Visit note: long-range FPV quadcopter

The customer makes brushless motors, propellers and flight electronics on its own lines and has its own tooling. It now wants a complete aircraft around them: a quadcopter with 7 inch propellers, flown through its nose camera over long distances. It is sold ready built, without a battery. They plan 20,000 a year at a middle price. Cost matters, but not ahead of how it flies.

What it has to do:
- Carry 2 kg, including a battery of about 0.9 kg that the pilot straps on.
- Give 25 N of thrust from each rotor at full throttle, on a six-cell pack of 22.2 V nominal.
- Weigh no more than 600 g without the battery.
- Fit a transport box 480 mm square and 180 mm high, ready to fly, with antennas and propellers on.
- Let the pilot set the camera anywhere from level to 40 degrees up with a hand tool.
- Survive field life: grass, dust, damp air and rough landings. Rain is not required.
- Let the pilot replace a damaged arm with hand tools and no soldering.

The customer sells motors, boards and propellers as spares too, so these faces are fixed:
- motor foot: four M3 on a 19 mm circle
- propeller: M5 shaft
- boards: 30.5 mm square hole pattern for M3
- camera: 19 mm wide, M2 threads in its sides
- video antenna: SMA, 5.8 GHz, 150 to 160 mm long
- control antenna: thin 915 MHz whip, 105 mm long
- battery: XT60 plug

Some pilots change to a receiver with two antenna tubes or a T-shaped antenna. They want a place for those without drilling.

Camera, radio units and antennas are bought in. Everything else is open, including who makes it and how.

## Design

**Four discs and what must pass between them**

All up I have about 0.5 kg of aircraft and 2 kg of payload, so 25 N of weight. Hover takes 6.1 N a rotor. Full throttle is to give 100 N, four times the weight, and it presses the payload onto its seat with 2/2.5 × 100 = 80 N.

The propellers are 180 mm across. A square layout with 200 mm between motors would leave only 20 mm between the left and right discs. The tail and its antennas have to rise through the blades' plane there, and they need over 30 mm. So I put the motors at ±100 mm lengthwise and ±114 mm across. That leaves 20 mm between front and rear discs and 48 mm along the middle. The width is 408 mm, which goes into the box with fixed arms. Folding arms would put a hinge at the most heavily bent place for nothing.

The battery could hang below, but then the aircraft needs legs taller than the battery. I put it on top, on a ribbed EPDM pad, with the electronics in a 26 mm room beneath. The boards and the camera's swing set that height: with the boards on their grommets, the stack screws end 3 mm under the roof.

**Arms that come off**

One plate with four arms would be the simplest frame, but one bent arm would scrap it. I use four separate arms, 9 mm wide and 5 mm thick. They are held between a 2 mm bottom plate and two 3 mm clamp plates, with two M3 screws each. The same arm serves all corners, two of them turned over.

At full thrust the most heavily stressed section lies just outside the clamp plate, where the arm is 9 mm wide: 25 N × 105 mm / (9 × 5²/6 mm³) = 70 MPa. Carbon laminate would save some 50 g over arms and bottom plate and would spring back after a crash. I choose aluminium 7075-T6: it costs less, it is about as stiff, and the bottom plate can be tapped for the stack screws. The mass limit allows it. The price is that an arm can start to bend for good from about 170 N at a motor. Phenolic laminate is too soft here: an arm of it would lift about 10 mm under thrust instead of 1.5 mm.

Clamp plates, top plate and camera cheeks have shorter spans, so I chose phenolic laminate for them. For the top plate that isn't proved: it bears the payload's 80 N between posts 72 mm apart, and its lattice leaves about 11 mm of width. Its stress and sag have to be worked out, and the ribs widened if need be. All these flat pieces are routed from sheet, which needs no dies and only asks for inside corners that a small cutter can follow.

**The motor**

I sized the motor for 0.3 N m at 21,500 rpm. A geared motor could be smaller, but it adds wear and noise; an outrunner does it directly. The stator is 28 × 6.5 mm and gives 7.3 N mm per ampere, so 42 A makes 0.31 N m. At the motor that takes 0.0073 × 2251 rad/s + 42 A × 0.08 ohm = 19.8 V. Hover with full payload takes about 0.08 N m, against 0.14 N m rated. At 42 A the winding loses 42² × 0.08 = 141 W, so full throttle is for a second at a time.

The base is turned from 7075 and holds two 6 × 12 × 4 bearings against a shoulder. The hardened shaft slides in them. A screw in its lower end draws a washer and O-ring against the lower inner ring, which preloads the pair. It is reached through the 7.25 mm hole in the arm, so the bell comes off by hand. The rotor's lift therefore passes through the O-ring, and the bell will rise slightly under thrust. The working gap is radial, so the rise doesn't change it, but a lift beyond the O-ring's preload unloads the upper bearing. That force has to be measured, and a stiffer ring fitted if 25 N exceeds it.

The propellers are moulded in glass-filled nylon, in two hands. Each is clamped straight onto the bell by an M5 flange lock nut.

**Current, heat and wires**

Speed controller and flight controller stand one above the other on silicone grommets, between the arm roots. A bridge at 42 A loses 42² × 2 × 0.002 ohm = 7 W. The boards have no heat sink; the open frame lets air through, so the aircraft must not be run up in still air. A 470 µF capacitor lies in the notch of the front clamp plate.

Motor leads lie on the arms under ties. The battery leads are tied to a saddle at the tail, so a pull on the plug doesn't reach the solder joints. A nine-way harness joins the boards. The other sockets have four, five and six ways, so no plug fits the wrong one.

**Nose and tail**

The camera sits between two flat cheeks on two M2 screws. Its rear corner swings on a radius of 11.2 mm and has 11.5 mm to the roof. The top plate is notched where the lens rises through it.

An upright video antenna on the top plate would stand at about 190 mm, over the box height. I lean it back 45 degrees from the tail, and its stem bends up again; its head then ends at 152 mm. One soft TPU moulding slides over the rear standoffs and holds the SMA jack, the whip, the lead saddle, and sockets and eyes for other antennas. The whip's groove holds it to just below the plane of the rear left blades, which clear it by 5 mm. The arm's screw holes allow 1.2 degrees of play, which takes that to just over 3 mm.

Two TPU guards, 2.5 mm thick, keep the button heads under the frame 0.85 mm off the ground. At 20,000 a year moulds pay for all three TPU parts.

**Building and mending**

Arms and clamp plates go on the bottom plate first, then guards, standoffs and motors. Speed controller, soldering and ties follow, then flight controller, radio units, camera and tail. The top plate closes the frame, and the propellers come last. To change an arm, the pilot takes off the motor's four screws, cuts the ties, removes two screws from below and slides the arm out sideways. At the front the capacitor's tape must be freed first.

**Against the brief**

- Thrust, 25 N: missed. The ideal power is 25^1.5/√(2 × 1.2 × 0.0254) = 506 W, against 0.3 × 2251 = 675 W at the shaft. That asks 75% of the propeller, which is high for this size. At a likelier 65% the same shaft power gives 25 × (0.65/0.75)^(2/3) = 22.7 N, so before release the motor must be made stronger, to suit the measured propeller. That costs mass and more current, about 506/0.65/(0.0073 × 2251) = 47 A a motor. Once the propeller's thrust and torque are measured, the stator's height and winding have to be worked out, with their voltage, heat and mass. The model still has the weaker motor. The current limit described below would end full thrust after one second; then about 22.7 × 0.14/0.3 × (40/44)^(2/3) = 10 N a rotor remain, against 6.1 N in hover.
- Payload, 2 kg: to be tested for heating in a hover, once the top plate's stress and sag under it are worked out. With the load centred between the motors, their torque suffices on paper.
- 22.2 V: to be tested. Full throttle needs 19.8 V at the motors, which leaves 2.4 V for the losses in pack, leads and bridges at 168 A. The stronger motor draws more, so those losses grow.
- Mass: 500 to 520 g by estimate, under 600 g; to be weighed with the stronger motors.
- Box: met, at 420 × 408 × 152 mm.
- Camera, 0 to 40 degrees: met. It turns from 32 down to 78 up.
- Arm change without soldering: met.
- Fixed faces and eyes for a T antenna: met.
- Sockets for antenna tubes: missed. At the disc's edge a tube's underside is at 29.5 + 5.3 × tan 35° − 1.2/cos 35° = 31.7 mm, and the blade tips reach 32.4 mm. The sockets must point up more steeply.
- Grass, dust, damp and rough landings: to be tested. The bells are open and only the bearings are shielded; if grass or grit jams them, they need screens.
- Price: not costed.

A weak spot still open: the lens stands 4 to 5 mm ahead of the cheeks, so a nose-on hit reaches it. The cheeks must be drawn out past it, clear of its view. 
A worse one: the XT60 is rated for 60 A, and four motors at full throttle draw 168 A, or about 190 A once they are stronger, again for a second only. There is no fuse; pulling the plug isolates the aircraft. If nothing ended such a burst, an overheated plug could start a fire. So the flight controller, which reads the pack's current from the speed controller, must cut it back to 40 A after one second above that. Twelve teeth with nine turns of 0.45 mm wire, about 21 mm a turn, hold 12 × 9 × 21 × 0.159 = 361 mm³ or 3.2 g of copper. One second at 42 A warms it by about 141/(3.2 × 0.385) = 114 K. The lower limit suits the windings as well as the plug: at their rated 0.14 N m the motors turn at about 2251 × √(0.14/0.3) = 1540 rad/s and draw 4 × (0.14 × 1540 + 19² × 0.08)/22.2 = 44 A. Hover with full payload takes about half of the 40 A. The speed controller must switch off a jammed or shorted motor. Neither function is in the model yet. Before release a heating test has to confirm limit and time, and find the rest needed between two bursts; the stronger motor needs the same test.

design.py (build123d, millimetres) builds the pieces and their assembly, and ends with product, the parts list, where each made piece names the folder of its shop programs. Its other words: bodies: what moves as one, the first standing still; joins: how the copies of a body hold; joints: a tree, each at 0 in the pose drawn; holds_by: the pair that keeps a setting, or hand, or load; cables: drawn only; order: each copy with the way it comes from, and how far; show: about six seconds of the product at work; in_place: wound, tied or threaded where it sits; carries: the load of its use; yearly: how many are made in a year; spec: the ratings, loads, sizes and flows of such a product; drives: what moves each axis; tools: tool points with their payload; balances: it walks, flies, swims or balances. Part 1 of 2:

FILE: design.py
"""Seven-inch long-range quadcopter. The nose points to +X, the left side to +Y."""

import functools
import math

from build123d import *


ON_FLOOR = (Align.CENTER, Align.CENTER, Align.MIN)
FROM_TOP = (Align.CENTER, Align.CENTER, Align.MAX)
SIDES = (-1, 1)

# Layers of the frame, from the floor up
GUARD_T = 2.5
BOTTOM_T = 2
ARM_T = 5
CLAMP_T = 3
TOP_T = 2.5
CHEEK_T = 2.5
ROOM_H = 26
Z_DECK = GUARD_T + BOTTOM_T
Z_ARM = Z_DECK + ARM_T
Z_CLAMP = Z_ARM + CLAMP_T
Z_ROOF = Z_DECK + ROOM_H
Z_TOP = Z_ROOF + TOP_T

# Screws and their holes
M3, M3_PITCH, M3_CLEAR = 3, 0.5, 3.2
M2, M2_PITCH, M2_CLEAR = 2, 0.4, 2.2
M5, M5_PITCH = 5, 0.8
SUNK_HEAD_D, SUNK_HEAD_H = 6, 1.5  # DIN 7991 M3, to the foot of its cone
PAN_HEAD_D, PAN_SEAT_DEPTH = 5.6, 1  # ISO 7045 M3; its counterbore keeps it 0.6 below the battery
ARM_HOLE = 3.1  # a close fit on the arm screws, which holds each arm within 1.2 degrees
PRESS_NUT_HOLE, PRESS_NUT_D, PRESS_NUT_H, PRESS_NUT_SHANK = 4.2, 5.6, 1.5, 1.5  # broaching nut KF2-M3, whose knurl cuts into laminate
ROUTER_R = 1.1  # smallest inside corner of the routed plates

# Arms: u runs outward along the arm from the motor's axis, v across it
MOTOR_X, MOTOR_Y = 100, 114
ARM_ANGLE = 55
ARM_W = 9
ARM_BOLT_U = -115.5
ROOT_X0, ROOT_X1, ROOT_GAP = 25, 42, 0.1  # the two roots of a pair meet on the centre line
MOTOR_PCD = 19  # motor foot: four M3 on a 19 mm circle
ARM_CENTRE_HOLE = 7.25
ARM_TIP = [(-17, ARM_W / 2, 12), (-7.5, 12, 3.5), (0, 7, 4), (6.5, 11.5, 3.5), (20, 6.5, 25), (28, 0, 2)]
ARM_WINDOW = [(12.5, 4.5, 1.6), (24, 0, 1.6)]

# Standoffs
STANDOFF_D, STANDOFF_WAIST_D, STANDOFF_TAPER, STANDOFF_EDGE = 6.3, 4.6, 1.5, 0.3
LONG_END, SHORT_END = 7, 4.5
STANDOFF_THREAD = 7
SHORT_H = Z_ROOF - Z_CLAMP
NOSE_POST, MID_POST, TAIL_POST = (71, 16.2), (36, 9.7), (-88.5, 10.2)
NOSE_POSTS = [(NOSE_POST[0], s * NOSE_POST[1]) for s in SIDES]
TAIL_POSTS = [(TAIL_POST[0], s * TAIL_POST[1]) for s in SIDES]
MID_POSTS = [(e * MID_POST[0], s * MID_POST[1]) for e in (1, -1) for s in SIDES]
SUNK_POSTS = [post for post in NOSE_POSTS + MID_POSTS + TAIL_POSTS if post != MID_POST]  # that one has the pan head screw

# Outlines: the left half of each, as corners (x, y, radius)
NOSE = [(83, 0, 12), (83.5, 6, 3), (87, 9.8, 2), (81, 18, 12), (71, 22.8, 5), (65, 19.5, 2)]
TAIL = [(-80, 18, 5), (-94, 14.5, 4), (-94, 5.5, 3), (-89, 0, 4)]
BOTTOM_OUTLINE = [*NOSE, (63, 18, 2), (57, 18, 15), (49, 20, 6), (45, 23.5, 4), (35, 29.5, 5), (8, 18.5, 30), (-8, 18.5, 30),
                  (-35, 29.5, 5), (-45, 23.5, 4), (-48, 13, 4), (-73, 13, 4), *TAIL]
BOTTOM_WINDOWS = [[(9, 0, 2), (0, 9, 2), (-9, 0, 2)], [(79, 0, 1.5), (74, 5.5, 1.5), (66, 0, 1.5)]]
CHIN_OUTLINE = [*NOSE, (64.5, 11, 3), (69, 0, 8)]
TAIL_GUARD_OUTLINE = [(-82, 0, 8), (-77, 11, 3), *TAIL]
NOTCH_X, NOTCH_Y = 32.2, 10.5  # in the clamp plates: room for the battery leads behind and the capacitor in front
CLAMP_OUTLINE = [(ROOT_X1, 20, 4), (32.5, 26.2, 4), (ROOT_X0, 15.8, 5),
                 (ROOT_X0, NOTCH_Y, 2), (NOTCH_X, NOTCH_Y, 1.7)]
TOP_OUTLINE = [(69.5, 0, 9), (74, 9, 6), (81, 11, 1.5), (78, 17.5, 6), (70.5, 22, 4.5), (64, 14.7, 5), (43, 14.7, 5), (38, 16, 6),
               (31, 14.3, 6), (-30, 14.3, 8), (-37, 17.3, 5), (-43, 17.3, 5), (-49, 14, 8), (-71, 11.8, 8), (-79, 14.8, 4),
               (-85, 13.8, 5), (-92.8, 14.3, 3.8), (-92.8, 6.3, 3.8), (-85, 6, 3), (-83.5, 0, 8)]
LATTICE_RIB, LATTICE_Y, LATTICE_NODE, LATTICE_BAY = 1.2, 10.5, 15.5, 11
LATTICE = [*([(e * LATTICE_NODE, LATTICE_RIB), (e * (LATTICE_NODE + LATTICE_BAY), LATTICE_Y), (e * (LATTICE_NODE - LATTICE_BAY), LATTICE_Y)] for e in SIDES),
           *([(e * LATTICE_RIB, LATTICE_RIB), (e * LATTICE_BAY, LATTICE_RIB), (e * LATTICE_RIB, LATTICE_Y - 1)] for e in SIDES),
           [(-20, LATTICE_RIB), (-28, 8.4), (-37, LATTICE_RIB)]]
TOP_SIDE_WINDOWS = [[(21, LATTICE_RIB), (41, LATTICE_RIB), (29, 8.4)], [(57, 5), (63, 1.8), (69, 3), (67, 7), (59, 9.3)]]
TOP_CENTRE_WINDOWS = [[(47, 11, ROUTER_R), (42.3, 0, 3)], [(-41, 0, 1.5), (-61, 5.5, 2), (-67, 0, 2)]]
TOP_SLOTS_X, TOP_SLOT_Y, TOP_SLOT, TOP_SLOT_ANGLE = (48.5, 55, 61.5), 11.8, (3.4, 2 * ROUTER_R), 60
LEAD_HOLE_X, LEAD_HOLE_D, TIE_HOLE_Y, TIE_HOLE_D = -76.5, 7.5, 6.8, 2
PAD_OUTLINE = [(20, 0, 1.5), (32.5, 9.5, 1), (29.5, 13.8, 1), (-30, 13.8, 8), (-37, 16.8, 5), (-43, 16.8, 5), (-49, 13.5, 8),
               (-72, 11.3, 1), (-66, 5.8, 2), (-60, 5.5, 4), (-40, 0, 1.5)]
PAD_T, PAD_RIB_H, PAD_RIB_W, PAD_RIB_PITCH, PAD_RIB_ANGLE, PAD_HOLE_D = 1.7, 0.3, 0.8, 1.6, -45, 6.2

# Camera and cheeks; the cheek's corners are (x, height above the bottom plate, radius)
CAMERA_X, CAMERA_Z, CAMERA_TILT = 76.3, 19, 28
CAMERA_W, CAMERA_BACK, CAMERA_FRONT, CAMERA_THREAD = 19, 6, 5, 4  # micro camera, 19 mm mounting width, M2 brass inserts
LENS_D, LENS_NECK_D, LENS_FROM, LENS_TO, GLASS_D, GLASS_T, PUPIL_D = 15, 12, 10, 18.5, 12, 2, 4.5  # M12 lens
CAMERA_RANGE = [-60, 50]
CAMERA_SCREW_L = 6  # drawn tight, to 0.1 N m, the two screws clamp the tilt; a dry patch locks them and spares the camera's ABS
CAMERA_WASHER_D, CAMERA_WASHER_T = 5, 0.3  # ISO 7089 M2
CHEEK_H = ROOM_H + 0.04  # a little over the standoffs, so that the top plate clamps it
CHEEK_OUTLINE = [(43, 0, 0), (85.5, 0, 1), (80.5, 8.5, 1.5), (91.5, 15, 1.5), (87, 22.5, 12), (80, CHEEK_H, 4), (43, CHEEK_H, 1)]
CHEEK_WINDOW = [(45.5, 3, 2), (64, 3, 2), (64, 17, 2), (50, 17, 2), (45.5, 8.5, 2)]
TAB_X, TAB_L, TAB_SLOT_L, TAB_PLAY, TAB_RELIEF = (53, 75), 6, 5.2, 0.25, 1.2
CHEEK_Y = (CAMERA_W + CHEEK_T) / 2

# Motor, 2806.5 outrunner; heights from the top of the arm
BELL_D, RING_BORE, RING_Z0, RING_Z1 = 33.2, 30.4, 4, 13.3  # the ring's 1.4 wall carries the magnets' flux under 1.7 T
RIM_Z, RIM_BORE, RIM_CHAMFER = 15, 28.5, 1.3
SPIGOT_Z, SPIGOT_PRESS = 11.8, 0.04
HUB_D, HUB_Z0, SEAT_Z, SPOKE_Z = 11, 15.2, 19, 17.8
SPOKES, SPOKE_W, WINDOW_R = 6, 1.5, 1.6
BASE_D, FOOT_T, FOOT_D, FOOT_BLEND = 17, 3, 6.4, 1.6
TUBE_D, TUBE_Z, COLLAR_D, BASE_BORE = 14, 13, 15.4, 10.6
BEARING_BORE, BEARING_D, BEARING_W, INNER_RING_D, SHIELD_GAP = 6, 12, 4, 8, 0.1  # MR126ZZ C3
BALL_D, BALL_PCD, BALL_PLAY = 1.6, 9, 0.02
BEARING_SEAT_D = BEARING_D - 0.012  # seat N7
LEAD_IN, RING_LEAD_IN = 0.3, 0.3  # chamfers of the seats
BEARINGS_Z = (2.6, TUBE_Z - BEARING_W)
STATOR_D, STATOR_H, STATOR_Z, STATOR_PLAY, YOKE_D = 28, 6.5, 5, 0.04, 17.2
TEETH, TOOTH_W, SHOE_T, SLOT_MOUTH = 12, 3, 0.8, 1.6  # each tooth carries nine turns of 0.45 wire, joined in delta
COIL_STEPS, COIL_END = [(8.7, 10, 4.2), (10, 11.4, 4.8), (11.4, 12.8, 5.4)], 1.5  # from radius, to radius, width
POLES, AIR_GAP, MAGNET_H, MAGNET_ARC, GLUE_LINE = 14, 0.15, 7, 21, 0.02
COMB_H, COMB_PLAY = 1.5, 0.03  # the cap's teeth between the magnets: height, play a side
DAB_ARC, DAB_H, DABS = 4, 1.2, [(0, 4.9), (6, 8.5)]  # balancing epoxy, one dab to a plane: the gap that it lies in, its height
SHAFT_Z1, SHAFT_BORE, SHAFT_BORE_DEPTH = 33.4, 2, 7
SHAFT_Z0, SHAFT_THREAD, SHAFT_DRILLED, SHAFT_COLLAR_D = 1.8, 4.5, 6.5, 7.6
JOURNAL_FIT = -0.007  # g5: the O-ring slides the inner rings to their preload, and the bell lifts off by hand
SHAFT_SEAT_D, SHAFT_PRESS, THREAD_Z = 5.2, 0.03, 24.5
WASHER_D, WASHER_T, ORING_CORD = 8, 0.5, 1
LEAD_D, LEAD_EXIT_U = 2.3, -13  # 18 AWG silicone wire
NUT_AF, NUT_H, NUT_FLANGE_D, NUT_FLANGE_T, NUT_HEX_H = 8, 6.2, 11, 1, 4.4  # M5 flange lock nut

# Propeller, 7 x 4 inch. Stations: radius, leading and trailing edge across, their heights, thickness; the first three flare into the hub
BLADES, PROP_HUB_D, PROP_HUB_H, DRAFT = 3, 13.5, 7, 0.7
PROP_BORE = 5.02  # reamed, a snug fit on the M5 shaft's shank
CORING_D, CORING_H, CORING_PCD = 1.8, 4.5, 9.3  # one pocket between each two blades
CAMBER, TRAILING_EDGE = 0.04, 0.5  # the tail ends in the least land that a mould takes
CHORD_POINTS = (0, 0.015, 0.06, 0.17, 0.33, 0.5, 0.67, 0.84, 1)
BLADE = [(3.5, 5, -5.2, 4.4, 2.4, 5), (7, 4.9, -5.2, 5.1, 1.7, 3.8), (9.5, 5.4, -5.7, 5.5, 1.3, 3.2),
         (13, 6.4, -6.6, 5.8, 0.9, 2.8), (22, 8.5, -7.8, 6.2, 0.3, 2.4), (35, 10, -8, 6.4, 0.1, 2.0), (50, 10.2, -6.5, 6.4, 0.9, 1.7),
         (65, 9.2, -4.8, 5.9, 2.2, 1.4), (76, 7, -4, 5.0, 2.8, 1.2), (84, 4, -4, 4.2, 2.9, 1.1), (90, 0, -4.4, 3.4, 2.8, 1.05)]
# Rotors: name, end, side, hand (+1 anticlockwise from above), angle of a blade
ROTORS = [("front right", 1, -1, -1, 60), ("front left", 1, 1, 1, 53), ("rear left", -1, 1, -1, 2), ("rear right", -1, -1, 1, 1)]

# Board stack, 30.5 mm pattern
STACK_PITCH, BOARD_T, BOARD_HOLE, BOARD_HALF, BOARD_R = 30.5, 1.6, 4, 19, 3.5
STACK = [(e * STACK_PITCH / 2, s * STACK_PITCH / 2) for e in SIDES for s in SIDES]
GROMMET_D, GROMMET_LOW, GROMMET_TALL, GROMMET_LIP = 6.6, 3.7, 7, 1.6  # as the nuts squeeze them, by 15%
Z_ESC = Z_DECK + GROMMET_LOW
Z_FC = Z_ESC + BOARD_T + GROMMET_LIP + GROMMET_TALL
Z_STACK_NUT = Z_FC + BOARD_T + GROMMET_LIP
ESC_OUTLINE = [(BOARD_HALF + 2, 8, 1), (BOARD_HALF, 10, 1), (BOARD_HALF, BOARD_HALF, BOARD_R), (13.5, BOARD_HALF, 0.8), (12.8, 20.8, 0.8),
               (-12.8, 20.8, 0.8), (-13.5, BOARD_HALF, 0.8), (-BOARD_HALF, BOARD_HALF, BOARD_R), (-BOARD_HALF, 10.5, 1), (-22.7, 9, 1)]
PHASE_PITCH, PHASE_PAD_Y = 4.1, 18.4
BATTERY_PAD, CAPACITOR_PADS = (-19.5, 3.4), [(19.3, 1.6), (19.3, 4.6)]  # plus is on the right
ESC_HARNESS_X, FC_HARNESS_X, HARNESS_LOOP_X = 5, -1, 17.6  # the loop lets the upper board lift off its screws
PHASE_HOLE, BATTERY_HOLE = 2.4, 3.2  # plated holes for the leads
PHASE_BEAD, BATTERY_BEAD = (3.3, 3.1), (5, 3)  # solder joints: diameter, height

# JST SH connectors, 1 mm pitch; x runs out of the socket's mouth
SH_PITCH, SH_H, SH_BACK, SH_MOUTH, SH_WALL, SH_FLOOR, SH_PLUG_END, SH_GRIP, WIRE_D = 1, 2.9, -1.7, 2.6, 0.5, -0.7, 4.3, 0.04, 0.8
# No two sockets of a board are alike. A contact bears 1 A, so the supplies of harness and transmitter take two each
HARNESS_WAYS, SIGNAL_WAYS, CAMERA_WAYS, TRANSMITTER_WAYS = 9, 4, 5, 6
SOCKETS = {"camera": (15.6, -4.5, 0), "receiver": (15.6, 4.5, 0), "transmitter": (-15.6, -5.6, 180)}  # on the flight controller: x, y, heading

# Radio units and capacitor
TAPE_T = 1
VTX_X, VTX_SIZE, VTX_FIN_H, VTX_FINS, VTX_FIN_PITCH, FAN_SIZE = -63.5, (36, 22, 8.5), 2.5, 6, 3.4, 15
RECEIVER_X, RECEIVER_SIZE = 54, (18, 14, 4.5)
CAPACITOR_X, CAPACITOR_Y, CAPACITOR_D, CAPACITOR_L, CAPACITOR_PITCH, CAPACITOR_BED = 27.5, -1, 10, 16, 5, 0.4
TIE_W, TIE_T, TIE_HEAD = 2.5, 0.8, (4.4, 4, 4.2)
ARM_TIES_U, VTX_TIES_X = (-33, -103), (-70, -53)

# Tail mount; the corners of its side walls are (x, z, radius)
MOUNT_Y, MOUNT_WALL, MOUNT_PLAY, MOUNT_DRAFT = 13.5, 3, 0.3, 0.7
MOUNT_INSIDE = MOUNT_Y - MOUNT_WALL
MOUNT_SIDE = [(-90.5, 6.3, 0), (-90.5, Z_ROOF, 0), (-98.5, Z_ROOF, 0), (-100.5, 35, 0), (-105.5, 35, 2), (-120.5, 20, 4), (-120.5, 4, 1), (-110, 1.6, 25)]
MOUNT_WINDOW = [(-95.7, 7.8, 1.5), (-95.7, 21.5, 1), (-104.5, 21, 3), (-112.5, 9.5, 4), (-109, 4.8, 3.5)]
ROOF_END, ROOF_CREST, ROOF_CREST_R, ROOF_FRONT_X = -1.5, 24.5, 2.5, -100.5  # its end and crest lie down and up the slope from the SMA jack
SLEEVE_D, SLEEVE_BELLY = 9.3, 20  # at its foot, where the bore closes on the standoff; height of its widest place
KNOB_AT, KNOB_LEAN, KNOB_SPLAY, KNOB_D, KNOB_L, KNOB_EDGE = (-100.8, 12.4, 38), 18, 26, 9.6, 14, 2.4  # from the middle of its crown
KNOB_POCKET_AT, KNOB_POCKET_D, KNOB_POCKET_H = (-98.3, 8.4), 3.2, 4.5  # cored from below
SPOUT_AT, SPOUT_RISE, SPOUT_D = (-98, 18.7, 29.5), 35, 5.6  # slotted sockets for a pair of antenna tubes, from the middle of the mouth
SPOUT_BORE, SPOUT_DEPTH, SPOUT_SLOT = 2.4, 6, 1.6
SPOUT_ROOT_Z, SPOUT_ROOT = 27, (5.1, 3.1)  # an oval root leaves no undercut behind the mouth
EYE_AT, EYE_Y, EYE_D, EYE_BORE, EYE_SLIT, EYE_SLIT_ANGLE = (-119.5, 7.5), 16.3, 9, 5, 1.5, 25  # slit eyes for a T antenna
LEAD_GRIP, LEAD_GRIP_SLOPE, SADDLE = (-86, 0, 27), 30, (9, 14, 2.5)  # where the battery leads are tied to the mount
SMA_AT, SMA_LEAN = (-119.3, 0, 19.3), 45
SMA_D, SMA_PITCH, SMA_AF, SMA_THREAD, SMA_NUT_T = 6.35, 0.706, 8, 8.4, 2  # SMA, 1/4-36 UNS
SMA_SEAT_D, SMA_RIB_W, SMA_RIB_END = 11.5, 2, 6  # two ribs under the roof keep the jack from turning
SMA_SLEEVE = (4, 5)  # crimp sleeve: diameter, length
PLUG_FROM, PLUG_HEX, PLUG_TO, FERRULE_D, FERRULE_TO = 4.5, 10, 16, 5.5, 20
BOOT_D, BOOT_TO, STEM_D = (6.6, 5), 35.5, 3.6
STEM_BEND = [(0, 0, 54), (-4, -4.5, 69), (13, -5, 135)]  # the stem is bent by hand: the poles of its curve
ANTENNA_HEAD = [(4.6, 5.8, 7), (13.4, 15, 12), (26, 25.4, 6.5)]  # neck, barrel and disc: lower and upper diameter, height
WHIP_AT, WHIP_LEAN, WHIP_SPLAY, WHIP_L, WHIP_D, WHIP_CAP = (-96, 14.7, 5), 28, 7.4, 105, 1.8, (3.2, 16)
GUIDE_W, GUIDE_FROM, GUIDE_TO = 4.6, 2, 25.5  # the guide holds the whip up to the plane of the blades, which pass 5 mm from it
GUIDE_BORE, GUIDE_MOUTH, GUIDE_LIP = 1.85, 1.3, 1.4  # its groove closes over the whip

# Battery plug, XT60
XT60_AT, XT60_LEAN, XT60_SIZE, XT60_COVER_H, XT60_WALL, XT60_PITCH, XT60_PIN_D = (-103.5, 1.5, 44.8), 35, (8.1, 15.6, 14), 9.5, 0.8, 7.2, 3.5
XT60_LIP, XT60_LOBE_R, XT60_LOBE_H, XT60_GROOVE, XT60_GROOVES, XT60_GROOVE_PITCH = (0.35, 1), 4, 1.3, (8, 0.7, 0.25), 3, 2  # its seam has two lobes
BATTERY_LEAD_D, LEAD_BEND_R, LEAD_RISE = 3.8, 12, 25  # 12 AWG silicone wire; it leaves its joint at that angle from upright


def both_halves(half):
    """The corners of an outline that is symmetric about the X axis."""
    return [*half, *((x, -y, *r) for x, y, *r in reversed(half) if y)]


def rounded(corners, radius=0):
    """A flat outline with a radius at each corner: its own, or else the one given."""
    if sum(a[0] * b[1] - b[0] * a[1] for a, b in zip(corners, corners[1:] + corners[:1])) < 0:
        corners = corners[::-1]
    points, bends = [Vector(*c[:2]) for c in corners], []
    for k, (corner, at) in enumerate(zip(corners, points)):
        r = corner[2] if len(corner) > 2 else radius
        back, on = (points[k - 1] - at).normalized(), (points[(k + 1) % len(points)] - at).normalized()
        half = math.acos(back.dot(on)) / 2
        reach, cut = r / math.tan(half), r / math.sin(half) - r
        bends.append((at + back * reach, at + (back + on).normalized() * cut, at + on * reach))
    edges = []
    for bend, following in zip(bends, bends[1:] + bends[:1]):
        if (bend[2] - bend[0]).length > 0:
            edges.append(Edge.make_three_point_arc(*bend))
        edges.append(Edge.make_line(bend[2], following[0]))
    return Face(Wire(edges))


def turned(profile):
    """Half a section, as (radius, z), ready to be revolved about Z."""
    with BuildSketch(Plane.XZ, mode=Mode.PRIVATE) as section:
        Polygon(*profile, align=None)
    return section.sketch


def along_arm(u, v=0):
    """A point of the front left arm, in the frame's x and y."""
    a = math.radians(ARM_ANGLE)
    return MOTOR_X + u * math.cos(a) - v * math.sin(a), MOTOR_Y + u * math.sin(a) + v * math.cos(a)


def on_arm(x, y):
    """A point of the frame, in the front left arm's u and v."""
    a, x, y = math.radians(ARM_ANGLE), x - MOTOR_X, y - MOTOR_Y
    return x * math.cos(a) + y * math.sin(a), y * math.cos(a) - x * math.sin(a)


def arm_edge_at(x, v):
    """Where the arm's edge at v crosses the frame's x, in u and v."""
    a = math.radians(ARM_ANGLE)
    return (x - MOTOR_X + v * math.sin(a)) / math.cos(a), v


ARM_BOLT = along_arm(ARM_BOLT_U)
ARM_BOLTS = [(e * ARM_BOLT[0], s * ARM_BOLT[1]) for e in (1, -1) for s in SIDES]
MOTOR_HOLES = [(MOTOR_PCD / 2 * math.cos(math.radians(a)), MOTOR_PCD / 2 * math.sin(math.radians(a))) for a in range(45, 360, 90)]
PHASE_PADS = [((k - 2.5) * PHASE_PITCH, s * PHASE_PAD_Y) for s in SIDES for k in range(6)]
BATTERY_PADS = [(BATTERY_PAD[0], s * BATTERY_PAD[1]) for s in SIDES]
SMA_PLACE = Location(SMA_AT) * Rot(0, -SMA_LEAN, 0)
WHIP_PLACE = Location(WHIP_AT) * Rot(0, -WHIP_LEAN, 0) * Rot(-WHIP_SPLAY, 0, 0)
XT60_PLACE = Location(XT60_AT) * Rot(0, -XT60_LEAN, 0)
CAMERA_PLACE = Location((CAMERA_X, 0, CAMERA_Z)) * Rot(0, -CAMERA_TILT, 0)
GRIP_PLACE = Location(LEAD_GRIP) * Rot(0, LEAD_GRIP_SLOPE, 0)
KNOB_PLACE = Location(KNOB_AT) * Rot(0, -KNOB_LEAN, 0) * Rot(-KNOB_SPLAY, 0, 0)
SPOUT_PLACE = Location(SPOUT_AT) * Rot(SPOUT_RISE - 90, 0, 90)
Z_CAPACITOR = Z_ARM + TAPE_T - CAPACITOR_BED + CAPACITOR_D / 2
COMB_Z = SPIGOT_Z - COMB_H


# ---------------------------------------------------------------- frame

def make_bottom_plate():
    with BuildPart() as plate:
        with BuildSketch():
            add(rounded(both_halves(BOTTOM_OUTLINE)))
            for window in BOTTOM_WINDOWS:
                add(rounded(both_halves(window)), mode=Mode.SUBTRACT)
            with Locations(*[(x, s * CHEEK_Y) for x in TAB_X for s in SIDES]):
                SlotCenterToCenter(TAB_SLOT_L, CHEEK_T + TAB_PLAY, mode=Mode.SUBTRACT)
        extrude(amount=BOTTOM_T)
        with Locations(*NOSE_POSTS, *TAIL_POSTS):
            Hole(M3_CLEAR / 2)
        with Locations(*MID_POSTS, *ARM_BOLTS):
            Hole(ARM_HOLE / 2)
        with Locations(*STACK):
            Hole(M3 / 2)  # tapped, so that the stack screws stand fast
    return plate.part


def make_arm():
    root = [(*arm_edge_at(ROOT_X1, -ARM_W / 2), 10), (*on_arm(ROOT_X1, ROOT_GAP), 1), (*on_arm(ROOT_X0, ROOT_GAP), 1), (*arm_edge_at(ROOT_X0, ARM_W / 2), 5)]
    with BuildPart() as arm:
        with BuildSketch():
            add(rounded([*both_halves(ARM_TIP), *root]))
            add(rounded(both_halves(ARM_WINDOW)), mode=Mode.SUBTRACT)
        extrude(amount=ARM_T)
        Hole(ARM_CENTRE_HOLE / 2)
        with Locations(*MOTOR_HOLES):
            Hole(M3_CLEAR / 2)
        with Locations((ARM_BOLT_U, 0), on_arm(*MID_POST)):
            Hole(ARM_HOLE / 2)
    return arm.part


def make_clamp_plate():
    with BuildPart() as plate:
        extrude(rounded(both_halves(CLAMP_OUTLINE)), CLAMP_T)
        with Locations(*MID_POSTS[:2]):
            Hole(M3_CLEAR / 2)
        with Locations(*ARM_BOLTS[:2]):
            Hole(PRESS_NUT_HOLE / 2)
    return plate.part


def make_top_plate():
    with BuildPart() as plate:
        with BuildSketch():
            add(rounded(both_halves(TOP_OUTLINE)))
            for s in SIDES:
                for window in LATTICE + TOP_SIDE_WINDOWS:
                    add(rounded([(x, s * y) for x, y in window], ROUTER_R), mode=Mode.SUBTRACT)
                with Locations(*[(x, s * TOP_SLOT_Y) for x in TOP_SLOTS_X]):
                    SlotOverall(*TOP_SLOT, rotation=s * TOP_SLOT_ANGLE, mode=Mode.SUBTRACT)
            for window in TOP_CENTRE_WINDOWS:
                add(rounded(both_halves(window)), mode=Mode.SUBTRACT)
        extrude(amount=TOP_T)
        with Locations((LEAD_HOLE_X, 0)):
            Hole(LEAD_HOLE_D / 2)
        with Locations(*[(LEAD_HOLE_X, s * TIE_HOLE_Y) for s in SIDES]):
            Hole(TIE_HOLE_D / 2)
        with Locations(*[(x, y, TOP_T) for x, y in SUNK_POSTS]):
            CounterSinkHole(M3_CLEAR / 2, SUNK_HEAD_D / 2, counter_sink_angle=90)
        with Locations((*MID_POST, TOP_T)):
            CounterBoreHole(M3_CLEAR / 2, SUNK_HEAD_D / 2, PAN_SEAT_DEPTH)
    return plate.part


def make_battery_pad():
    with BuildSketch() as outline:
        add(rounded(both_halves(PAD_OUTLINE)))
        for s in SIDES:
            for window in LATTICE:
                add(rounded([(x, s * y) for x, y in window], ROUTER_R), mode=Mode.SUBTRACT)
        with Locations(*MID_POSTS[2:]):
            Circle(PAD_HOLE_D / 2, mode=Mode.SUBTRACT)
    span = outline.sketch.bounding_box()
    with BuildPart() as pad:
        extrude(outline.sketch, PAD_T + PAD_RIB_H)
        with Locations(Location((span.center().X, 0, PAD_T), PAD_RIB_ANGLE)):
            with GridLocations(0, PAD_RIB_PITCH, 1, round(span.size.X / PAD_RIB_PITCH)):
                Box(span.diagonal, PAD_RIB_PITCH - PAD_RIB_W, PAD_T, align=ON_FLOOR, mode=Mode.SUBTRACT)
    return pad.part


def make_cheek():
    with BuildPart() as cheek:
        with BuildSketch() as side:
            add(rounded(CHEEK_OUTLINE))
            add(rounded(CHEEK_WINDOW), mode=Mode.SUBTRACT)
            with Locations(*[(x, 0) for x in TAB_X]):
                Rectangle(TAB_L, BOTTOM_T, align=(Align.CENTER, Align.MAX))
            with Locations(*[(x + s * (TAB_L / 2 + TAB_RELIEF), 0) for x in TAB_X for s in SIDES]):
                Circle(TAB_RELIEF, mode=Mode.SUBTRACT)  # relief beside each tab
        extrude(amount=CHEEK_T)
        with Locations((CAMERA_X, CAMERA_Z - Z_DECK)):
            Hole(M2_CLEAR / 2)
    return cheek.part


def standoff_profile(length, end):
    """The outside of a waisted standoff, from its foot up."""
    r, waist = STANDOFF_D / 2, STANDOFF_WAIST_D / 2
    foot = [(r - STANDOFF_EDGE, 0), (r, STANDOFF_EDGE), (r, end), (waist, end + STANDOFF_TAPER)]
    return foot + [(x, length - z) for x, z in reversed(foot)]


def standoff(length, end):
    with BuildPart() as post:
        revolve(turned([(0, 0), *standoff_profile(length, end), (0, length)]), Axis.Z)
        Hole((M3 - M3_PITCH) / 2)
        with Locations((0, 0, length), Rot(180, 0, 0)):
            CounterSinkHole(M3 / 2, M3 / 2 + 0.2, STANDOFF_THREAD, 90)
    return post.part


def make_long_standoff():
    return standoff(ROOM_H, LONG_END)


def make_short_standoff():
    return standoff(SHORT_H, SHORT_END)


def guard(outline, posts):
    with BuildPart() as skid:
        extrude(rounded(both_halves(outline)), GUARD_T)
        chamfer(skid.edges().group_by(Axis.Z)[0], 0.5)
        with Locations(*[Location(at) * Rot(180, 0, 0) for at in posts]):
            CounterSinkHole((M3 + MOUNT_PLAY) / 2, SUNK_HEAD_D / 2, counter_sink_angle=90)
    return skid.part


def make_chin_guard():
    return guard(CHIN_OUTLINE, NOSE_POSTS)


def make_tail_guard():
    return guard(TAIL_GUARD_OUTLINE, TAIL_POSTS)


def on_roof(up, depth=0):
    """A point of the tail mount's roof as (x, z): up the slope from the SMA jack, and under the skin."""
    at = (SMA_PLACE * Pos(up, 0, -depth)).position
    return at.X, at.Z


def saddle_corners():
    """The sloping saddle as (x, z): its top from the front back, then its underside."""
    top = [(GRIP_PLACE * Pos(e * SADDLE[0] / 2, 0, -BATTERY_LEAD_D / 2)).position for e in (1, -1)]
    return [*((p.X, p.Z) for p in top), *((p.X, p.Z - SADDLE[2] / math.cos(math.radians(LEAD_GRIP_SLOPE))) for p in reversed(top))]


def mount_room():
    """The room between the tail mount's side walls, which widens downward by the draft."""
    flare = Z_ROOF * math.tan(math.radians(MOUNT_DRAFT))
    with BuildPart(mode=Mode.PRIVATE) as room:
        with BuildSketch(Plane.YZ):
            Polygon(*((y, z) for z, y in both_halves([(Z_ROOF, MOUNT_INSIDE), (0, MOUNT_INSIDE + flare)])), align=None)
        extrude(amount=EYE_AT[0] - EYE_D)
    return room.part


def make_tail_mount():
    room, draft = mount_room(), math.tan(math.radians(MOUNT_DRAFT))
    slope, whip, spout = Plane(SMA_PLACE), Plane(WHIP_PLACE), Plane(SPOUT_PLACE)
    with BuildPart() as knob:
        with Locations(KNOB_PLACE):
            Cylinder(KNOB_D / 2, KNOB_L, align=FROM_TOP)
        fillet(knob.edges().filter_by(GeomType.CIRCLE).sort_by(Axis.Z)[-1], KNOB_EDGE)
        split(bisect_by=Plane.XY.offset(Z_ROOF - MOUNT_WALL))
    with BuildPart() as socket:
        with BuildSketch(Plane((SPOUT_AT[0], MOUNT_Y - 1, SPOUT_ROOT_Z), x_dir=(0, 0, -1), z_dir=(0, 1, 0))):
            Ellipse(*SPOUT_ROOT)
        with BuildSketch(spout):
            Circle(SPOUT_D / 2)
        loft()
    with BuildPart() as sleeve:
        foot, belly = SLEEVE_D / 2, SLEEVE_D / 2 + SLEEVE_BELLY * draft
        revolve(turned([(0, 0), (foot, 0), (belly, SLEEVE_BELLY), (belly - (ROOM_H - SLEEVE_BELLY) * draft, ROOM_H), (0, ROOM_H)]), Axis.Z)
    with BuildPart() as mount:
        # the left side wall with its window, knob, socket and eye; then the right one
        with BuildSketch(Plane.XZ.offset(-MOUNT_Y)):
            add(rounded(MOUNT_SIDE))
            add(rounded(MOUNT_WINDOW), mode=Mode.SUBTRACT)
        extrude(amount=MOUNT_WALL)
        add([knob.part, socket.part])
        with Locations(spout):
            Hole(SPOUT_BORE / 2, SPOUT_DEPTH)
            Box(SPOUT_D, SPOUT_SLOT, SPOUT_DEPTH, align=(Align.MIN, Align.CENTER, Align.MAX), mode=Mode.SUBTRACT)
        with Locations(Plane.XZ.offset(-MOUNT_INSIDE) * Location(EYE_AT)):
            depth = EYE_Y - MOUNT_INSIDE
            Cone(EYE_D / 2 - depth * draft, EYE_D / 2, depth, align=FROM_TOP)
            Cone(EYE_BORE / 2 + depth * draft, EYE_BORE / 2, depth, align=FROM_TOP, mode=Mode.SUBTRACT)
        with BuildSketch(Plane.XZ.offset(-EYE_Y)):
            with Locations(EYE_AT):
                Rectangle(EYE_SLIT, EYE_D, rotation=-EYE_SLIT_ANGLE, align=(Align.CENTER, Align.MAX))
        extrude(amount=depth, taper=MOUNT_DRAFT, mode=Mode.SUBTRACT)
        mirror(about=Plane.XZ)
        # guide for the control antenna, across the left window
        with BuildSketch(whip.offset(GUIDE_FROM)):
            root = GUIDE_W / 2 + 2 * GUIDE_W * draft
            add(rounded([(GUIDE_W / 2, GUIDE_LIP, 1), (-GUIDE_W / 2, GUIDE_LIP, 1), (-root, -2 * GUIDE_W, 0), (root, -2 * GUIDE_W, 0)]))
            Circle(GUIDE_BORE / 2, mode=Mode.SUBTRACT)
            Rectangle(GUIDE_MOUTH, GUIDE_W, align=(Align.CENTER, Align.MIN), mode=Mode.SUBTRACT)
        extrude(amount=GUIDE_TO - GUIDE_FROM)
        add(room, mode=Mode.SUBTRACT)
        # sloping roof with the seat of the SMA jack
        with BuildSketch(Plane.XZ):
            eave = on_roof(ROOF_END, MOUNT_WALL)
            ceiling = (eave[0] + (Z_ROOF - eave[1]) / math.tan(math.radians(SMA_LEAN)), Z_ROOF)
            add(rounded([on_roof(ROOF_END), (*on_roof(ROOF_CREST), ROOF_CREST_R), (ROOF_FRONT_X, Z_ROOF), ceiling, eave]))
        extrude(amount=MOUNT_INSIDE + 1, both=True)
        with Locations(slope):
            Cylinder(SMA_SEAT_D / 2, MOUNT_WALL, align=FROM_TOP)
            Hole((SMA_D + MOUNT_PLAY) / 2, MOUNT_WALL)
        with BuildSketch(*[Plane.XZ.offset(s * (SMA_AF + MOUNT_PLAY + SMA_RIB_W) / 2) for s in SIDES]):
            under = MOUNT_WALL + SMA_NUT_T
            add(rounded([eave, on_roof(SMA_RIB_END, MOUNT_WALL), on_roof(SMA_RIB_END / 2, under), on_roof(ROOF_END, under)]))
        extrude(amount=SMA_RIB_W / 2, both=True)
        with Locations(*[(KNOB_POCKET_AT[0], s * KNOB_POCKET_AT[1], Z_ROOF) for s in SIDES]):
            Cone(KNOB_POCKET_D / 2, KNOB_POCKET_D / 2 - KNOB_POCKET_H * draft, KNOB_POCKET_H, align=ON_FLOOR, mode=Mode.SUBTRACT)
        # saddle for the battery leads, with an upright slot for their tie on each side
        with BuildSketch(Plane.XZ):
            add(rounded(saddle_corners()))
        extrude(amount=SADDLE[1] / 2, both=True)
        with Locations((GRIP_PLACE * Pos(0, 0, -(BATTERY_LEAD_D + SADDLE[2]) / 2)).position):
            with GridLocations(0, 2 * BATTERY_LEAD_D + TIE_T, 1, 2):
                Box(TIE_W + SADDLE[2] / 2 + MOUNT_PLAY, TIE_T + MOUNT_PLAY, SADDLE[0], mode=Mode.SUBTRACT)
        # sleeves for the rear standoffs
        with Locations(*[(x, y, Z_DECK) for x, y in TAIL_POSTS]):
            add(sleeve.part)
            Cone(STANDOFF_D / 2, STANDOFF_D / 2 + ROOM_H * draft, ROOM_H, align=ON_FLOOR, mode=Mode.SUBTRACT)
    return mount.part


# ---------------------------------------------------------------- motor

def base_profile():
    """The outside of the motor base above its feet."""
    return [(COLLAR_D / 2, FOOT_T), (COLLAR_D / 2, STATOR_Z), ((TUBE_D - STATOR_PLAY) / 2, STATOR_Z),
            ((TUBE_D - STATOR_PLAY) / 2, TUBE_Z - LEAD_IN), ((TUBE_D - STATOR_PLAY) / 2 - LEAD_IN, TUBE_Z)]


def make_motor_base():
    with BuildPart() as base:
        with BuildSketch() as feet:
            Circle(BASE_D / 2)
            with Locations(*MOTOR_HOLES):
                Circle(FOOT_D / 2)
            fillet([v for v in feet.vertices() if abs(math.hypot(v.X, v.Y) - BASE_D / 2) < 0.01 and abs(v.Y) > 0.01], FOOT_BLEND)
        extrude(amount=FOOT_T)
        revolve(turned([(0, FOOT_T), *base_profile(), (0, TUBE_Z)]), Axis.Z)
        Hole(BASE_BORE / 2)
        with Locations((0, 0, TUBE_Z)):
            CounterSinkHole(BEARING_SEAT_D / 2, BEARING_SEAT_D / 2 + LEAD_IN, BEARING_W, 90)
        with Locations(Rot(180, 0, 0)):
            CounterSinkHole(BEARING_SEAT_D / 2, BEARING_SEAT_D / 2 + LEAD_IN, BEARINGS_Z[0] + BEARING_W, 90)
        with Locations(*[(x, y, FOOT_T) for x, y in MOTOR_HOLES]):
            Hole(M3 / 2, FOOT_T)
    return base.part


def make_stator_core():
    with BuildPart() as core:
        with BuildSketch():
            Circle(STATOR_D / 2)
            Circle(STATOR_D / 2 - SHOE_T, mode=Mode.SUBTRACT)
            with PolarLocations(STATOR_D / 2, TEETH, 180 / TEETH):
                Rectangle(4 * SHOE_T, SLOT_MOUTH, mode=Mode.SUBTRACT)
            with PolarLocations(0, TEETH):
                Rectangle((STATOR_D - SHOE_T) / 2, TOOTH_W, align=(Align.MIN, Align.CENTER))
            Circle(YOKE_D / 2)
            Circle(TUBE_D / 2, mode=Mode.SUBTRACT)
        extrude(amount=STATOR_H)
    return core.part


def make_winding():
    with BuildPart() as coil:
        for r0, r1, width in COIL_STEPS:
            with BuildSketch(Plane.YZ.offset(r0)):
                with Locations((0, STATOR_H / 2)):
                    RectangleRounded(width, STATOR_H + 2 * COIL_END - (COIL_STEPS[-1][2] - width) / 2, COIL_END)
                    Rectangle(TOOTH_W, STATOR_H, mode=Mode.SUBTRACT)
            extrude(amount=r1 - r0)
    with BuildPart() as winding:
        with PolarLocations(0, TEETH):
            add(coil.part)
        # the wires from coil to coil, and the three phase ends
        with BuildSketch(Plane.XY.offset(-0.8)):
            Circle(COIL_STEPS[0][0] + 0.8)
            Circle(YOKE_D / 2 + 0.1, mode=Mode.SUBTRACT)
        extrude(amount=0.6)
        with Locations(*[(LEAD_EXIT_U, k * LEAD_D, LEAD_D / 2 - STATOR_Z) for k in (-1, 0, 1)]):
            Box(1.5, 1, 1, align=(Align.MIN, Align.CENTER, Align.CENTER))
            with Locations((1.5, 0, -0.5)):
                Box(1, 1, STATOR_Z - LEAD_D / 2 - 0.3, align=(Align.MIN, Align.CENTER, Align.MIN))
    return winding.part


def make_bearing_outer():
    with BuildPart() as ring:
        Cylinder(BEARING_D / 2, BEARING_W, align=ON_FLOOR)
        chamfer(ring.edges().filter_by(GeomType.CIRCLE), 0.15)
        Hole(INNER_RING_D / 2 + SHIELD_GAP)
        with Locations((0, 0, BEARING_W), Rot(180, 0, 0)):
            Hole(BASE_BORE / 2, 0.2)
        with Locations((0, 0, BEARING_W / 2)):
            Torus(BALL_PCD / 2, BALL_D / 2)
    return ring.part


def make_bearing_inner():
    with BuildPart() as ring:
        Cylinder(INNER_RING_D / 2, BEARING_W, align=ON_FLOOR)
        Hole(BEARING_BORE / 2)
        with Locations((0, 0, BEARING_W / 2)):
            Torus(BALL_PCD / 2, BALL_D / 2 + BALL_PLAY, mode=Mode.SUBTRACT)
    return ring.part


def shaft_profile():
    """The outside of the shaft, from its lower end up."""
    journal, seat = (BEARING_BORE + JOURNAL_FIT) / 2, (SHAFT_SEAT_D + SHAFT_PRESS) / 2
    return [(journal - 0.3, SHAFT_Z0), (journal, SHAFT_Z0 + 0.3), (journal, TUBE_Z), (SHAFT_COLLAR_D / 2, TUBE_Z),
            (SHAFT_COLLAR_D / 2, HUB_Z0), (seat, HUB_Z0), (seat, SEAT_Z - 0.5), (M5 / 2, SEAT_Z - 0.1), (M5 / 2, SHAFT_Z1 - 0.6), (M5 / 2 - 0.6, SHAFT_Z1)]


def make_motor_shaft():
    with BuildPart() as shaft:
        revolve(turned([(0, SHAFT_Z0), *shaft_profile(), (0, SHAFT_Z1)]), Axis.Z)
        with Locations((0, 0, SHAFT_Z1)):
            Hole(SHAFT_BORE / 2, SHAFT_BORE_DEPTH)
        with Locations(Pos(0, 0, SHAFT_Z0) * Rot(180, 0, 0)):
            Hole(M3 / 2, SHAFT_THREAD)
            Hole((M3 - M3_PITCH) / 2, SHAFT_DRILLED)
    return shaft.part


def cap_top_profile():
    """The bell cap's upper side, from the propeller seat outward."""
    return [(HUB_D / 2, SEAT_Z), (HUB_D / 2, SPOKE_Z), (RIM_BORE / 2, RIM_Z), (BELL_D / 2 - RIM_CHAMFER, RIM_Z), (BELL_D / 2, RIM_Z - RIM_CHAMFER)]


def cap_under_profile():
    """Its underside, from the rim inward."""
    spigot, pilot = (RING_BORE + SPIGOT_PRESS) / 2, RING_BORE / 2 - 0.1
    return [(BELL_D / 2, RING_Z1), (spigot, RING_Z1), (spigot, SPIGOT_Z + 0.3), (pilot, SPIGOT_Z), (pilot, COMB_Z), (RIM_BORE / 2, COMB_Z),
            (RIM_BORE / 2, RING_Z1 + 0.2), (HUB_D / 2, HUB_Z0)]


def magnet_pocket():
    """The room for one magnet between two teeth of the cap, about the X axis."""
    half = math.radians(MAGNET_ARC / 2) + COMB_PLAY / (RIM_BORE / 2)
    return [(r, s * r * math.tan(half)) for r, s in ((STATOR_D / 2 - 1, -1), (BELL_D / 2, -1), (BELL_D / 2, 1), (STATOR_D / 2 - 1, 1))]


def cap_windows():
    with BuildSketch(mode=Mode.PRIVATE) as windows:
        Circle(RIM_BORE / 2 - 0.1)
        Circle(HUB_D / 2 + 0.1, mode=Mode.SUBTRACT)
        with PolarLocations(0, SPOKES, 180 / SPOKES):
            Rectangle(BELL_D, SPOKE_W, align=(Align.MIN, Align.CENTER), mode=Mode.SUBTRACT)
        fillet(windows.vertices(), WINDOW_R)
    return windows.sketch


def make_bell_cap():
    with BuildPart() as cap:
        revolve(turned([(0, SEAT_Z), *cap_top_profile(), *cap_under_profile(), (0, HUB_Z0)]), Axis.Z)
        with Locations(Pos(0, 0, HUB_Z0) * Rot(180, 0, 0)):
            CounterSinkHole(SHAFT_SEAT_D / 2, SHAFT_SEAT_D / 2 + 0.4, counter_sink_angle=90)
        extrude(cap_windows(), SEAT_Z, mode=Mode.SUBTRACT)
        with BuildSketch(Plane.XY.offset(COMB_Z)):
            with PolarLocations(0, POLES):
                Polygon(*magnet_pocket(), align=None)
        extrude(amount=COMB_H, mode=Mode.SUBTRACT)
    return cap.part


def make_flux_ring():
    with BuildPart() as ring:
        with Locations((0, 0, RING_Z0)):
            Cylinder(BELL_D / 2, RING_Z1 - RING_Z0, align=ON_FLOOR)
        with Locations((0, 0, RING_Z1)):
            CounterSinkHole(RING_BORE / 2, RING_BORE / 2 + RING_LEAD_IN, counter_sink_angle=90)
    return ring.part


def ring_sector(inner, z0, z1, arc):
    """A piece that is glued into the flux ring, from the X axis on."""
    outer = RING_BORE / 2 - GLUE_LINE
    with BuildPart() as sector:
        revolve(turned([(inner, z0), (outer, z0), (outer, z1), (inner, z1)]), Axis.Z, arc)
    return sector.part


def make_magnet():
    return ring_sector(STATOR_D / 2 + AIR_GAP, SPIGOT_Z - MAGNET_H, SPIGOT_Z, MAGNET_ARC)


def make_balancing_dab():
    return ring_sector(RIM_BORE / 2, 0, DAB_H, DAB_ARC)


def make_shaft_washer():
    with BuildPart() as washer:
        Cylinder(WASHER_D / 2, WASHER_T, align=ON_FLOOR)
        Hole(M3_CLEAR / 2)
    return washer.part


def make_o_ring():
    with BuildPart() as ring:
        Torus((BEARING_BORE + ORING_CORD) / 2, ORING_CORD / 2)
    return ring.part


# ---------------------------------------------------------------- propeller

def blade_line(station, hand, side):
    """Points across a blade from its round nose to its thin tail: the back (side 1), the face (-1) or the camber line (0)."""
    r, y0, y1, z0, z1, thick = station
    chord, points = math.hypot(y1 - y0, z1 - z0), []
    for s in CHORD_POINTS:
        half = ((thick - TRAILING_EDGE / 3) * 2.6 * math.sqrt(s) * (1 - s) + TRAILING_EDGE * s) / 2
        points.append(Vector(r, hand * (y0 + (y1 - y0) * s), z0 + (z1 - z0) * s + CAMBER * chord * 4 * s * (1 - s) * min(r / 50, 1) + side * half))
    return points


def blade_section(station, hand):
    back, face, along = blade_line(station, hand, 1), blade_line(station, hand, -1), [math.sqrt(s) for s in CHORD_POINTS]
    aerofoil = Edge.make_spline([*back[::-1], *face[1:]], parameters=[*(1 - t for t in along[::-1]), *(1 + t for t in along[1:])])
    return Face(Wire([aerofoil, Edge.make_line(face[-1], back[-1])]))


@functools.cache
def propeller_blank(hand):
    """Hub and blades, before the bore."""
    with BuildPart() as blade:
        loft([blade_section(station, hand) for station in BLADE])
    with BuildPart() as prop:
        with BuildSketch():
            Circle(PROP_HUB_D / 2)
        extrude(amount=PROP_HUB_H, taper=DRAFT)
        with PolarLocations(0, BLADES):
            add(blade.part)
        with BuildSketch():
            with PolarLocations(CORING_PCD / 2, BLADES, 180 / BLADES):
                Circle(CORING_D / 2)
        extrude(amount=CORING_H, taper=DRAFT, mode=Mode.SUBTRACT)
    return prop.part


@functools.cache
def propeller(hand):
    with BuildPart() as prop:
        add(propeller_blank(hand))
        Hole(PROP_BORE / 2)
    return prop.part


def make_propeller_ccw():
    return propeller(1)


def make_propeller_cw():
    return propeller(-1)


def make_flange_nut():
    with BuildPart() as nut:
        with BuildSketch():
            RegularPolygon(NUT_AF / 2, 6, major_radius=False)
        extrude(amount=NUT_HEX_H)
        revolve(turned([(0, 0), (NUT_FLANGE_D / 2, 0), (NUT_FLANGE_D / 2, NUT_FLANGE_T), (NUT_AF / 2 - 0.2, NUT_FLANGE_T + 0.8),
                        (NUT_AF / 2 - 0.2, NUT_H - 0.7), (NUT_AF / 2 - 0.9, NUT_H), (0, NUT_H)]), Axis.Z)
        Hole(M5 / 2)
    return nut.part


# ---------------------------------------------------------------- boards and electrics

def make_speed_controller():
    with BuildPart() as board:
        extrude(rounded(both_halves(ESC_OUTLINE)), BOARD_T)
        for places, d in ((STACK, BOARD_HOLE), (PHASE_PADS, PHASE_HOLE), (BATTERY_PADS, BATTERY_HOLE)):
            with Locations(*places):
                Hole(d / 2)
    return board.part


def make_flight_controller():
    with BuildPart() as board:
        with BuildSketch():
            RectangleRounded(2 * BOARD_HALF, 2 * BOARD_HALF, BOARD_R)
        extrude(amount=BOARD_T)
        with Locations(*STACK):
            Hole(BOARD_HOLE / 2)
    return board.part

def make_solder_joint(d, height):
    with BuildPart() as bead:
        with BuildSketch(Plane.XZ):
            Rectangle(d / 2, height, align=(Align.MIN, Align.MIN))
        revolve(axis=Axis.Z)
        fillet(bead.edges().group_by(Axis.Z)[-1], 0.45 * d)
    return bead.part


def plug_nose(ways, grip=0):
    """The part of a plug that enters its socket."""
    with BuildSketch(Plane.YZ.offset(SH_FLOOR), mode=Mode.PRIVATE) as nose:
        with Locations((0, SH_H / 2)):
            Rectangle((ways + 2) * SH_PITCH - 2 * SH_WALL + grip, SH_H - 2 * SH_WALL + grip)
    return nose.sketch


def make_socket(ways):
    nose = plug_nose(ways)
    with BuildPart() as socket:
        with Locations((SH_BACK, 0, 0)):
            Box(SH_MOUTH - SH_BACK, (ways + 2) * SH_PITCH, SH_H, align=(Align.MIN, Align.CENTER, Align.MIN))
        extrude(nose, SH_MOUTH - SH_FLOOR, mode=Mode.SUBTRACT)
    return socket.part


def make_plug(ways):
    nose = plug_nose(ways, SH_GRIP)
    with BuildPart() as plug:
        extrude(nose, SH_MOUTH - SH_FLOOR)
        with Locations((SH_MOUTH, 0, SH_H / 2)):
            Box(SH_PLUG_END - SH_MOUTH, (ways + 2) * SH_PITCH, SH_H - SH_WALL, align=(Align.MIN, Align.CENTER, Align.CENTER))
    return plug.part


def make_grommet(foot):
    r, neck, top = GROMMET_D / 2, BOARD_HOLE / 2, foot + BOARD_T + GROMMET_LIP
    with BuildPart() as grommet:
        revolve(turned([(M3 / 2, 0), (r - 0.5, 0), (r, 0.5), (r, foot), (neck, foot), (neck, foot + BOARD_T), (r, foot + BOARD_T),
                        (r, top - 0.5), (r - 0.5, top), (M3 / 2, top)]), Axis.Z)
    return grommet.part


def make_camera():
    with BuildPart() as camera:
        with BuildSketch(Plane.YZ.offset(-CAMERA_BACK)):
            RectangleRounded(CAMERA_W, CAMERA_W, 2)
        extrude(amount=CAMERA_BACK + CAMERA_FRONT)
        with BuildSketch(Plane.YZ):
            Circle(LENS_NECK_D / 2)
        extrude(amount=LENS_FROM)
        with BuildSketch(Plane.YZ.offset(CAMERA_FRONT)):
            Circle(LENS_D / 2)  # lock ring
        extrude(amount=2)
        with BuildSketch(Plane.YZ.offset(LENS_FROM)):
            Circle(LENS_D / 2)
        extrude(amount=LENS_TO - LENS_FROM)
        chamfer(camera.edges().group_by(Axis.X)[-1], 0.7)
        with Locations(Plane.YZ.offset(LENS_TO)):
            Hole(GLASS_D / 2, GLASS_T)
        with Locations(*[Pos(0, s * CAMERA_W / 2, 0) * Rot(-90 * s, 0, 0) for s in SIDES]):
            Hole(M2 / 2, CAMERA_THREAD)
    return camera.part


def make_lens():
    with BuildPart() as lens:
        with BuildSketch():
            with BuildLine():
                rim = Polyline((LENS_TO - 0.6, 0), (LENS_TO - GLASS_T, 0), (LENS_TO - GLASS_T, GLASS_D / 2), (LENS_TO - 0.4, GLASS_D / 2), (LENS_TO - 1.4, PUPIL_D / 2))
                TangentArc(rim @ 0, rim @ 1, tangent=(0, 1))
            make_face()
        revolve(axis=Axis.X)
    return lens.part


def make_transmitter():
    length, width, height = VTX_SIZE
    with BuildPart() as unit:
        with BuildSketch():
            RectangleRounded(length, width, 2)
        extrude(amount=height)
        with Locations((0, 0, height - VTX_FIN_H)):
            with GridLocations(0, VTX_FIN_PITCH, 1, VTX_FINS - 1):
                Box(length, VTX_FIN_PITCH / 2, VTX_FIN_H, align=ON_FLOOR, mode=Mode.SUBTRACT)
            Cylinder(FAN_SIZE / 2, VTX_FIN_H, align=ON_FLOOR, mode=Mode.SUBTRACT)  # fan
            Cylinder(FAN_SIZE / 5, VTX_FIN_H - 0.3, align=ON_FLOOR)
            with PolarLocations(FAN_SIZE / 3.2, 9):
                Box(FAN_SIZE / 3.5, 0.6, VTX_FIN_H - 0.3, align=ON_FLOOR)
    return unit.part


def make_receiver():
    with BuildPart() as unit:
        Box(*RECEIVER_SIZE, align=ON_FLOOR)
        fillet(unit.edges().filter_by(Axis.X), 1.2)
    return unit.part


def make_capacitor():
    with BuildPart() as can:
        Cylinder(CAPACITOR_D / 2, CAPACITOR_L)
        fillet(can.edges().filter_by(GeomType.CIRCLE), 0.6)
        with Locations((0, 0, CAPACITOR_L / 2)):
            Hole(CAPACITOR_D / 2 - 1.3, 0.2)
    return can.part


def make_tape(length, width):
    with BuildPart() as tape:
        Box(length, width, TAPE_T, align=ON_FLOOR)
    return tape.part


def make_capacitor_tape():
    with BuildPart() as tape:
        add(make_tape(2 * (CAPACITOR_X - ROOT_X0), CAPACITOR_L - 4))
        with Locations((0, 0, Z_CAPACITOR - Z_ARM)):
            Cylinder(CAPACITOR_D / 2, CAPACITOR_L, rotation=(90, 0, 0), mode=Mode.SUBTRACT)
    return tape.part


def cable_tie(loop, head):
    """A tie drawn tight round a loop of corners (y, z), with its head at a point of it."""
    with BuildPart() as tie:
        with Locations((0, *head)):
            Box(*TIE_HEAD, align=(Align.CENTER, Align.MIN, Align.CENTER))
        fillet(tie.edges().group_by(Axis.Y)[-1], 0.6)
        with BuildSketch(Plane.YZ):
            inside = Polygon(*loop, align=None)
            offset(amount=TIE_T)
            add(inside, mode=Mode.SUBTRACT)
        extrude(amount=TIE_W / 2, both=True)
    return tie.part


def make_arm_tie():
    w, leads = ARM_W / 2, 1.5 * LEAD_D
    return cable_tie([(-w, 0), (w, 0), (w, ARM_T), (leads, ARM_T + LEAD_D), (-leads, ARM_T + LEAD_D), (-w, ARM_T)], (w + 0.2, 1.5))


def make_transmitter_tie():
    plate, w, top = 13, VTX_SIZE[1] / 2, BOTTOM_T + TAPE_T + VTX_SIZE[2]
    return cable_tie([(-plate, 0), (plate, 0), (plate, BOTTOM_T), (w, top), (-w, top), (-plate, BOTTOM_T)], (plate + 0.2, 1.5))


def make_lead_tie():
    w, top = BATTERY_LEAD_D, BATTERY_LEAD_D / 2
    under = -top - SADDLE[2]
    return cable_tie([(-w, under), (w, under), (w, top - 1.1), (w - 1.1, top), (1.1 - w, top), (-w, top - 1.1)], (0, under - TIE_HEAD[2] / 2 - 0.2))


def make_sma_jack():
    with BuildPart() as jack:
        with BuildSketch(Plane.XY.offset(-MOUNT_WALL)):
            RegularPolygon(SMA_AF / 2, 6, major_radius=False)
        extrude(amount=-SMA_NUT_T)
        with Locations((0, 0, -MOUNT_WALL)):
            Cylinder(SMA_D / 2, MOUNT_WALL + SMA_THREAD, align=ON_FLOOR)
            Cylinder(SMA_SLEEVE[0] / 2, SMA_SLEEVE[1], align=(Align.CENTER, Align.CENTER, Align.MAX))
    return jack.part


def make_sma_nut():
    with BuildPart() as nut:
        with BuildSketch():
            RegularPolygon(SMA_AF / 2, 6, major_radius=False)
        extrude(amount=SMA_NUT_T)
        Hole(SMA_D / 2)
    return nut.part


def make_antenna_plug():
    with BuildPart() as plug:
        with BuildSketch(Plane.XY.offset(PLUG_HEX)):
            RegularPolygon(SMA_AF / 2, 6, major_radius=False)
        extrude(amount=PLUG_TO - PLUG_HEX)
        revolve(turned([(SMA_D / 2, PLUG_FROM), (SMA_AF / 2 - 0.1, PLUG_FROM), (SMA_AF / 2 - 0.1, PLUG_TO), (FERRULE_D / 2, PLUG_TO + 1),
                        (FERRULE_D / 2, FERRULE_TO), (0, FERRULE_TO), (0, SMA_THREAD), (SMA_D / 2, SMA_THREAD)]), Axis.Z)
        with Locations(Pos(0, 0, PLUG_FROM) * Rot(180, 0, 0)):
            Hole(SMA_D / 2, SMA_THREAD - PLUG_FROM)
    return plug.part


def make_video_antenna():
    with BuildPart() as antenna:
        with BuildLine() as stem:
            Bezier((0, 0, BOOT_TO), *STEM_BEND)
        with BuildSketch(Plane.XY.offset(BOOT_TO)):
            Circle(STEM_D / 2)
        sweep(path=stem.wire())
        with Locations((0, 0, FERRULE_TO)):
            Cone(BOOT_D[0] / 2, BOOT_D[1] / 2, BOOT_TO - FERRULE_TO, align=ON_FLOOR)
        head = Plane(stem.wire() @ 1, z_dir=stem.wire() % 1)
        for lower, upper, h in ANTENNA_HEAD:
            with Locations(head):
                Cone(lower / 2, upper / 2, h, align=ON_FLOOR)
            head = head.offset(h)
        fillet([e for e in antenna.edges().filter_by(GeomType.CIRCLE) if 6 < e.radius < 20], 0.7)
    return antenna.part


def make_control_antenna():
    with BuildPart() as whip:
        Cylinder(WHIP_D / 2, WHIP_L, align=ON_FLOOR)
        with Locations((0, 0, WHIP_L - WHIP_CAP[1])):
            Cylinder(WHIP_CAP[0] / 2, WHIP_CAP[1], align=ON_FLOOR)
        fillet(whip.edges().group_by(Axis.Z)[-1], 1.2)
    return whip.part


def xt60_outline(inset=0):
    """The square side is plus, the chamfered side minus."""
    t, w = XT60_SIZE[0] / 2 - inset, XT60_SIZE[1] / 2 - inset
    return rounded([(t, -w), (-t, -w), (-t, w - 2.5), (2.5 - t, w), (t - 2.5, w), (t, w - 2.5)], 0.5)


def xt60_seam():
    """The cover's side of the seam, seen on the broad face."""
    with BuildSketch(Plane.YZ, mode=Mode.PRIVATE) as seam:
        Rectangle(2 * XT60_SIZE[1], XT60_COVER_H, align=(Align.CENTER, Align.MIN))
        with Locations(*[(s * XT60_PITCH / 2, XT60_COVER_H + XT60_LOBE_H - XT60_LOBE_R) for s in SIDES]):
            Circle(XT60_LOBE_R)
    return seam.sketch


def make_plug_housing():
    with BuildPart() as housing:
        for inset, height in ((0, XT60_SIZE[2]), (-XT60_LIP[0], XT60_LIP[1])):
            with BuildSketch(Plane.XY.offset(XT60_COVER_H)):
                add(xt60_outline(inset))
            extrude(amount=height)
        extrude(xt60_seam(), XT60_SIZE[0], both=True, mode=Mode.SUBTRACT)
        with BuildSketch(Plane.XY.offset(XT60_COVER_H + XT60_SIZE[2])):
            add(xt60_outline(XT60_WALL))
        extrude(amount=-8, mode=Mode.SUBTRACT)
        with GridLocations(0, XT60_PITCH, 1, 2):
            Cylinder(XT60_PIN_D / 2, 50, align=ON_FLOOR, mode=Mode.SUBTRACT)
    return housing.part
